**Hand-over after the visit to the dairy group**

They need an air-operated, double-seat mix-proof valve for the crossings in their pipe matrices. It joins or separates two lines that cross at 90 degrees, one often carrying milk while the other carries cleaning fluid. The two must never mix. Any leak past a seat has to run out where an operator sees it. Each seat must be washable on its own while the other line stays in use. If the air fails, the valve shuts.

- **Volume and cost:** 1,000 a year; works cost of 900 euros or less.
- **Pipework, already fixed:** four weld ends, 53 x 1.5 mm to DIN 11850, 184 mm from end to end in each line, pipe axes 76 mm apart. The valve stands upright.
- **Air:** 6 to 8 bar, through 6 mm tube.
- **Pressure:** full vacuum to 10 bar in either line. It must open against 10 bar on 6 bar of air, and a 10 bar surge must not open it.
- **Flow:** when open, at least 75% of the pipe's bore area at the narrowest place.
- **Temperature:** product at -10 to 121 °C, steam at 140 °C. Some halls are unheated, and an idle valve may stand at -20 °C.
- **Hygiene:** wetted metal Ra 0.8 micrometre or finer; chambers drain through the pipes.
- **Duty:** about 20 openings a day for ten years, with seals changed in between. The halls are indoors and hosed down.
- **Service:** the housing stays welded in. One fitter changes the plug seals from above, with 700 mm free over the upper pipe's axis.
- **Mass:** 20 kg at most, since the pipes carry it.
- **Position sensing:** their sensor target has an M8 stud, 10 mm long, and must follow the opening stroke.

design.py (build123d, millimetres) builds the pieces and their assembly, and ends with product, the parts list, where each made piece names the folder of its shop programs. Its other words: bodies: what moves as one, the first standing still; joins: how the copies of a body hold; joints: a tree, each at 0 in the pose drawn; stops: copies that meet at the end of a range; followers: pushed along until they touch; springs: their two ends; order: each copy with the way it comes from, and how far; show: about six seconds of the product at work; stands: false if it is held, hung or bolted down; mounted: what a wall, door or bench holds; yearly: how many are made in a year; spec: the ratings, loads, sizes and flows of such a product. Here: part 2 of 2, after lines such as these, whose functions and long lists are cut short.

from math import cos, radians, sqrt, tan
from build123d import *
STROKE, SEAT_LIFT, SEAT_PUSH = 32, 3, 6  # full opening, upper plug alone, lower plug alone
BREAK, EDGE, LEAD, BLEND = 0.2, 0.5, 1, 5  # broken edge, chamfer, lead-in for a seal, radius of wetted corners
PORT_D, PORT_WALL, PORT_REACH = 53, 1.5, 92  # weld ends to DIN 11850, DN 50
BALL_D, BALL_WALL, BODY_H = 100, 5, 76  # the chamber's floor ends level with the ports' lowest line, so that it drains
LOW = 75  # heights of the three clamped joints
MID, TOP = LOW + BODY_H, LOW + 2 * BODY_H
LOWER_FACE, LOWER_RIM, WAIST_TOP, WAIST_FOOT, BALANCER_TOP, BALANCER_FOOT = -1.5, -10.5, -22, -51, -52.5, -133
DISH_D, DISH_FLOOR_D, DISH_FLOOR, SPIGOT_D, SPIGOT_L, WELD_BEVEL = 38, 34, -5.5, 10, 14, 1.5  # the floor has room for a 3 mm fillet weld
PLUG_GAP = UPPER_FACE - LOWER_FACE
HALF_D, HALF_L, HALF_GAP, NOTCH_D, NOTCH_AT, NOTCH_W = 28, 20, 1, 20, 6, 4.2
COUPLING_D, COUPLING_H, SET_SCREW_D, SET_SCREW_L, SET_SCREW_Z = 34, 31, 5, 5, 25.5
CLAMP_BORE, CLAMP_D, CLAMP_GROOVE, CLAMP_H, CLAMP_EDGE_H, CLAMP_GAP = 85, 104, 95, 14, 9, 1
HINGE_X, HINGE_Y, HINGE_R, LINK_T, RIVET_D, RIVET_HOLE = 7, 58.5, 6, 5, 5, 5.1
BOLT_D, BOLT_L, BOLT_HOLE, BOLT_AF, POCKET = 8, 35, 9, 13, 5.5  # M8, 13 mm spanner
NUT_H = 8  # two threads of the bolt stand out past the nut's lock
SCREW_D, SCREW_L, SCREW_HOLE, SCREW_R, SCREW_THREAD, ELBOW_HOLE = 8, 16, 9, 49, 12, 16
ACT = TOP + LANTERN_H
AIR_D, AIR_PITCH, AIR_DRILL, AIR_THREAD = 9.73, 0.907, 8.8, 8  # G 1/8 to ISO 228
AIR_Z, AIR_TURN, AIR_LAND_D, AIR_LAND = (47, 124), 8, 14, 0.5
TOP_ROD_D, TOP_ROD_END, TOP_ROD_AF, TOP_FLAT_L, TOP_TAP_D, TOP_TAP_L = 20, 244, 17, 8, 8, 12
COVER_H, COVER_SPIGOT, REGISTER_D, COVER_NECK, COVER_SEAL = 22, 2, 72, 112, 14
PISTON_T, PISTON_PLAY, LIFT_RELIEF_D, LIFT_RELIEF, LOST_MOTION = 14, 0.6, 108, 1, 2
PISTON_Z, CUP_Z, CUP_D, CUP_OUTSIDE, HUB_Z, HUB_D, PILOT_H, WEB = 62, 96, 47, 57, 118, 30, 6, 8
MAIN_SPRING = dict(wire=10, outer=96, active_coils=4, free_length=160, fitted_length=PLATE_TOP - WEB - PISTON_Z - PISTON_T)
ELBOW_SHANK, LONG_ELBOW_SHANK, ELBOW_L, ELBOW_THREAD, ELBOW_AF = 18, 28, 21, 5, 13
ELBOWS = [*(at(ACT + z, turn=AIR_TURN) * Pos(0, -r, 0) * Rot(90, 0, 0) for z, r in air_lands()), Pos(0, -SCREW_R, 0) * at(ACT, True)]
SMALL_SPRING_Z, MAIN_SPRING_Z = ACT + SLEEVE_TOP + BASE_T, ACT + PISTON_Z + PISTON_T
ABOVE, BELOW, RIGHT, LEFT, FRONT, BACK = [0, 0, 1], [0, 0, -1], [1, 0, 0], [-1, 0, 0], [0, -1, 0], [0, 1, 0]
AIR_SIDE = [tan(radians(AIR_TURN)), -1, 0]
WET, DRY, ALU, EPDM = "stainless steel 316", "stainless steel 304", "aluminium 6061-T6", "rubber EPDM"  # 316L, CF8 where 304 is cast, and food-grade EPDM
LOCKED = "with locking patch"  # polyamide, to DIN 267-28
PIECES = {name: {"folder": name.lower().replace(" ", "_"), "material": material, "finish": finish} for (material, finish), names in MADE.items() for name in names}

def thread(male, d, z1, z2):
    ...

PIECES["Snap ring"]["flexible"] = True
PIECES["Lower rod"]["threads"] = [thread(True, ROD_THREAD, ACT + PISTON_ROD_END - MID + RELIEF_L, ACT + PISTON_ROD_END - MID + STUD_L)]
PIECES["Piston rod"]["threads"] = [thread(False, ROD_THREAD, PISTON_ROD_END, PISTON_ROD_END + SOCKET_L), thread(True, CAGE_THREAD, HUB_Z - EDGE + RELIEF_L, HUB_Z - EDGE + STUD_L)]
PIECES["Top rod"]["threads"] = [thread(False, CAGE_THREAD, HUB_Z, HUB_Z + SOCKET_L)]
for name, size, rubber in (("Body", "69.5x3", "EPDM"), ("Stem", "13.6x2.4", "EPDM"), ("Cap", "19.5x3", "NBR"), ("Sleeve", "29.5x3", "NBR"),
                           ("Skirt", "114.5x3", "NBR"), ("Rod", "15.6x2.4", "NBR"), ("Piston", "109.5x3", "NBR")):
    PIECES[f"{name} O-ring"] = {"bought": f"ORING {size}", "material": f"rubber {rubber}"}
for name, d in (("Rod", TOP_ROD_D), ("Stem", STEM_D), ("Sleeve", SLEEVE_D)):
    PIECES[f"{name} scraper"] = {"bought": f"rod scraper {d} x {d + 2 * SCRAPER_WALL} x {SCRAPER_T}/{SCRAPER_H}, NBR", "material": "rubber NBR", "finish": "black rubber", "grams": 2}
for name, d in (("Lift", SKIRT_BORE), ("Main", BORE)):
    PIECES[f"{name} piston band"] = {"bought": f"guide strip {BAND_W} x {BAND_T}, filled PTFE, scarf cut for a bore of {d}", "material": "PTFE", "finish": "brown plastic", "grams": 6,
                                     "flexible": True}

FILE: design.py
for name, kind in (("Elbow", "push-in swivel elbow"), ("Long elbow", "extended push-in swivel elbow")):
    PIECES[name] = {"bought": f"{kind} G1/8 with captive O-ring, for 6 mm tube, 10 bar", "material": "brass", "finish": "nickel", "grams": 20, "threads": [thread(True, AIR_D, 0, -ELBOW_THREAD)]}

for name, standard in (("Clamp bolt", f"ISO4017 M{BOLT_D}x{BOLT_L}"), ("Clamp rivet", f"RIVET {RIVET_D}x{CLAMP_H}"),
                       ("Lantern screw", f"ISO4762 M{SCREW_D}x{SCREW_L} {LOCKED}"), ("Set screw", f"ISO4026 M{SET_SCREW_D}x{SET_SCREW_L} {LOCKED}")):
    PIECES[name] = {"bought": standard, "material": DRY, "finish": "stainless steel"}
PIECES["Clamp nut"] = {"bought": f"all-metal locking nut M{BOLT_D} to DIN 980, stainless steel A2", "material": DRY, "finish": "stainless steel", "grams": 6,
                       "threads": [thread(False, BOLT_D, 0, NUT_H)]}


def copy(name):
    return name if name[-1].isdigit() or name[0] == "@" else name + "-1"


def put(name, way=None, travel=30, **more):
    return {"put": [copy(name)], **({"from": way, "travel": travel} if way else {}), **more}


def group(name, first, *steps):
    return {"group": name, "steps": [put(first), *steps]}


def clamp_steps(n):
    return [put(f"Clamp bolt half-{n}", LEFT, 110), put(f"Clamp nut half-{n}", RIGHT, 110), put(f"Clamp link-{n}", BACK),
            *[put(f"Clamp rivet-{2 * n - i}", BELOW if n == 1 else ABOVE, 20) for i in (1, 0)], put(f"Clamp bolt-{n}", LEFT, 50), put(f"Clamp nut-{n}", RIGHT)]


def slide(name, on, moves, low, high):
    return {"name": name, "type": "slide", "on": on, "moves": moves, "at": [0, 0, ACT], "axis": ABOVE, "range": [low, high]}


PARKED = {"Coupling sleeve-1": [0, 0, HALF_L + EDGE]}
product = {
    "name": "Double seat mix-proof sanitary valve DN 50, air operated",
    "yearly": 1000,
    "pieces": PIECES,
    "bodies": {
        "housing": ["Body-1"],
        "cage": ["Spring plate-1"],
        "lower plug": [copy(n) for n in ("Lower plug", "Radial seal", "Lower rod", "Piston rod", "Main piston", "Piston O-ring", "Main piston band", "Rod O-ring-2", "Top rod")],
        "upper plug": [copy(n) for n in ("Upper shaft", "Cone seal", "Face seal", "Rod seal", "Inner bush", "Stem O-ring", "Coupling half-1", "Coupling half-2",
                                         "Coupling sleeve", "Set screw", "Output sleeve", "Sleeve bush", "Rod O-ring-1", "Spring base")],
        "lift piston": ["Lift piston-1", "Sleeve O-ring-2", "Skirt O-ring-2", "Lift piston band-1"],
    },
    "joins": [  # all welds are TIG, under argon purge
        *[[f"Port-{n}", f"Body-{(n + 1) // 2}", "weld"] for n in (1, 2, 3, 4)],
        ["Lower rod-1", "Lower plug-1", "weld"], ["End cap-1", "Barrel-1", "weld"],
        ["Snap ring-1", "Barrel-1", "snap"], ["Cap bush-1", "End cap-1", "snap"], ["Cover bush-1", "Cover-1", "snap"],
        ["Cone seal-1", "Upper shaft-1", "press"], ["Face seal-1", "Upper shaft-1", "press"], ["Radial seal-1", "Lower plug-1", "press"],
        ["Top rod-1", "Piston rod-1", "glue"],  # screwed to 20 Nm, with a permanent thread locker
        ["Lower rod-1", "Piston rod-1", "glue"],  # screwed to 8 Nm, with a low-strength food-grade thread locker
    ],
    "joints": [  # seals and bores are greased; the rods may also turn about their axis
        slide("lower seat push", "housing", "cage", -SEAT_PUSH, 0),
        slide("open", "cage", "lower plug", 0, STROKE),
        slide("upper seat lift", "housing", "lift piston", 0, SEAT_LIFT + LOST_MOTION),
        slide("upper plug rise", "lift piston", "upper plug", -LOST_MOTION, STROKE - PLUG_GAP),
    ],
    # The small spring keeps the upper plug on its seat until the lower plug, or the lift piston after its lost motion, takes it up.
    "followers": [{"joint": "upper plug rise", "between": ["Upper shaft-1", "Lower plug-1", "Seat ring-1"], "toward": -1}],
    "stops": [
        {"joint": "open", "at": 0, "between": ["Top rod-1", "Spring plate-1"]},
        {"joint": "open", "at": STROKE, "between": ["Main piston-1", "Spring plate-1"]},
        {"joint": "lower seat push", "at": 0, "between": ["Spring plate-1", "End cap-1"]},
        {"joint": "lower seat push", "at": -SEAT_PUSH, "between": ["Piston rod-1", "Spring base-1"]},
        {"joint": "upper seat lift", "at": 0, "between": ["Lift piston-1", "Cover-1"]},
        {"joint": "upper seat lift", "at": SEAT_LIFT + LOST_MOTION, "between": ["Lift piston-1", "Barrel-1"]},
    ],
    "springs": [
        {"copy": "Main spring-1", "from": ["lower plug", [0, 0, MAIN_SPRING_Z]], "to": ["cage", [0, 0, MAIN_SPRING_Z + MAIN_SPRING["fitted_length"]]]},
        {"copy": "Small spring-1", "from": ["upper plug", [0, 0, SMALL_SPRING_Z]], "to": ["lower plug", [0, 0, ACT + CUP_Z]]},
    ],
    "order": [
        group("lower body", "Body-1", put("Port-1", FRONT), put("Port-2", BACK)),
        group("upper body", "Body-2", put("Port-3", RIGHT), put("Port-4", LEFT)),
        group("lower shaft", "Lower plug", put("Lower rod", ABOVE), put("Radial seal", ABOVE, 200)),
        group("upper shaft", "Upper shaft", put("Inner bush", BELOW), put("Rod seal", BELOW), put("Stem O-ring", ABOVE), put("Cone seal", BELOW), put("Face seal", BELOW)),
        # A press holds the main spring while the rods are screwed together, and the cover while the snap ring goes in
        group("spring cage", "Main piston", put("Rod O-ring-2", ABOVE), put("Piston O-ring", BELOW), put("Main piston band", in_place="wound"),
              put("Piston rod", BELOW, 80), put("Main spring", ABOVE, 70), put("Spring plate", ABOVE, 60), put("Top rod", ABOVE, 100)),
        group("sleeve", "Output sleeve", put("Rod O-ring-1", ABOVE), put("Sleeve bush", ABOVE)),
        group("lift piston", "Lift piston", put("Sleeve O-ring-2", BELOW), put("Skirt O-ring-2", BELOW), put("Lift piston band", in_place="wound")),
        group("cover", "Cover", put("Cover bush", ABOVE), put("Sleeve O-ring-1", BELOW), put("Sleeve scraper", BELOW), put("Skirt O-ring-1", BELOW)),
        group("lantern", "Lantern", put("Stem scraper", ABOVE), put("Stem bush", BELOW)),
        group("top cap", "Top cap", put("Stem seal", BELOW), put("Body O-ring-4", BELOW)),
        # This group is built upside down, and air at the upper elbow holds the piston rod out for the lower shaft
        group("actuator and shafts", "Barrel", put("End cap", ABOVE), put("Cap bush", BELOW, 220), put("Cap O-ring", ABOVE), put("Rod scraper", ABOVE),
              put("@spring cage", BELOW, 260), put("Small spring", BELOW, 140), put("Spring base", BELOW, 90), put("@sleeve", BELOW, 90), put("@lift piston", BELOW, 130),
              put("@cover", BELOW, 120), put("Snap ring", BELOW, 100), put("Coupling sleeve", BELOW), put("@lantern", BELOW, 110),
              *[put(f"Lantern screw-{n}", BELOW, 20) for n in (1, 2, 3, 4)], put("Elbow-1", AIR_SIDE), put("Elbow-2", AIR_SIDE), put("Long elbow", BELOW),
              put("@top cap", BELOW), put("@upper shaft", BELOW, 50),
              *[put(f"Coupling half-{n}", path=[[0, side * 8, 0], [30, side * 52, 0]], aside=PARKED) for n, side in ((1, -1), (2, 1))],
              put("Set screw", FRONT, 10), put("@lower shaft", BELOW, 190)),
        group("seat ring", "Seat ring", put("Body O-ring-2", BELOW), put("Body O-ring-3", ABOVE)),
        group("seal carrier", "Seal carrier", put("Balancer seal", ABOVE), put("Body O-ring-1", ABOVE)),
        group("bottom cap", "Bottom cap", put("Balancer bush", ABOVE)),
        put("@lower body"), put("@seat ring", ABOVE), put("@upper body", ABOVE), *clamp_steps(2),
        put("@seal carrier", BELOW), put("@bottom cap", BELOW), *clamp_steps(1),
        put("@actuator and shafts", ABOVE, TOP + 10), *clamp_steps(3),  # air holds the plugs open until this clamp is shut
    ],

    "show": [
        {"move": {"open": STROKE}, "seconds": 1.5}, {"move": {"open": 0}, "seconds": 1.5},
        {"move": {"upper seat lift": SEAT_LIFT + LOST_MOTION}, "seconds": 0.7}, {"move": {"upper seat lift": 0}, "seconds": 0.7},
        {"move": {"lower seat push": -SEAT_PUSH}, "seconds": 0.8}, {"move": {"lower seat push": 0}, "seconds": 0.8},
    ],

    "spec": {
        "size": [2 * PORT_REACH, 2 * PORT_REACH, ACT + TOP_ROD_END],
        "grams": 16400,
        "mates": [["Barrel-1", "G1/8"], ["Cover-1", "G1/8"], ["Top rod-1", f"M{TOP_TAP_D}"]],
        "loads": [{"in": "Body-1", "bar": 10}, {"in": "Body-2", "bar": 10}, {"in": "Barrel-1", "bar": 8}],
        "work": [{"drive": "open", "by": "fluid", "out": "upper plug rise", "travel": STROKE - PLUG_GAP, "newtons": 2400, "rated": 5800}],
        # The open valve's passage is a ring, 9 or more wide, as large as a 46 mm pipe; each air line ends in its chamber
        "flows": [{"of": "water", "bar": 10, "in": [0, 5 - PORT_REACH, LOW + BODY_H / 2], "out": [PORT_REACH - 5, 0, MID + BODY_H / 2], "open": {"open": STROKE}, "shut": {"open": 0}, "bore": 9},
                  {"of": "water", "bar": 0, "in": [DISH_D / 2 - 4, 0, MID + LOWER_FACE], "out": [0, 0, 3], "bore": 3},  # the leakage chamber's drain
                  *[{"of": "air", "bar": 8, "in": list((place * Pos(0, ELBOW_L - 3, shank)).position), "out": [0, -SCREW_R - 4, ACT + z], "bore": 3}
                    for place, shank, z in zip(ELBOWS, (ELBOW_SHANK, ELBOW_SHANK, LONG_ELBOW_SHANK), (*AIR_Z, COVER_H + EDGE))]],
    },
    "stands": False,
    "mounted": [f"Port-{n}" for n in (1, 2, 3, 4)],  # welded into the two pipelines
}
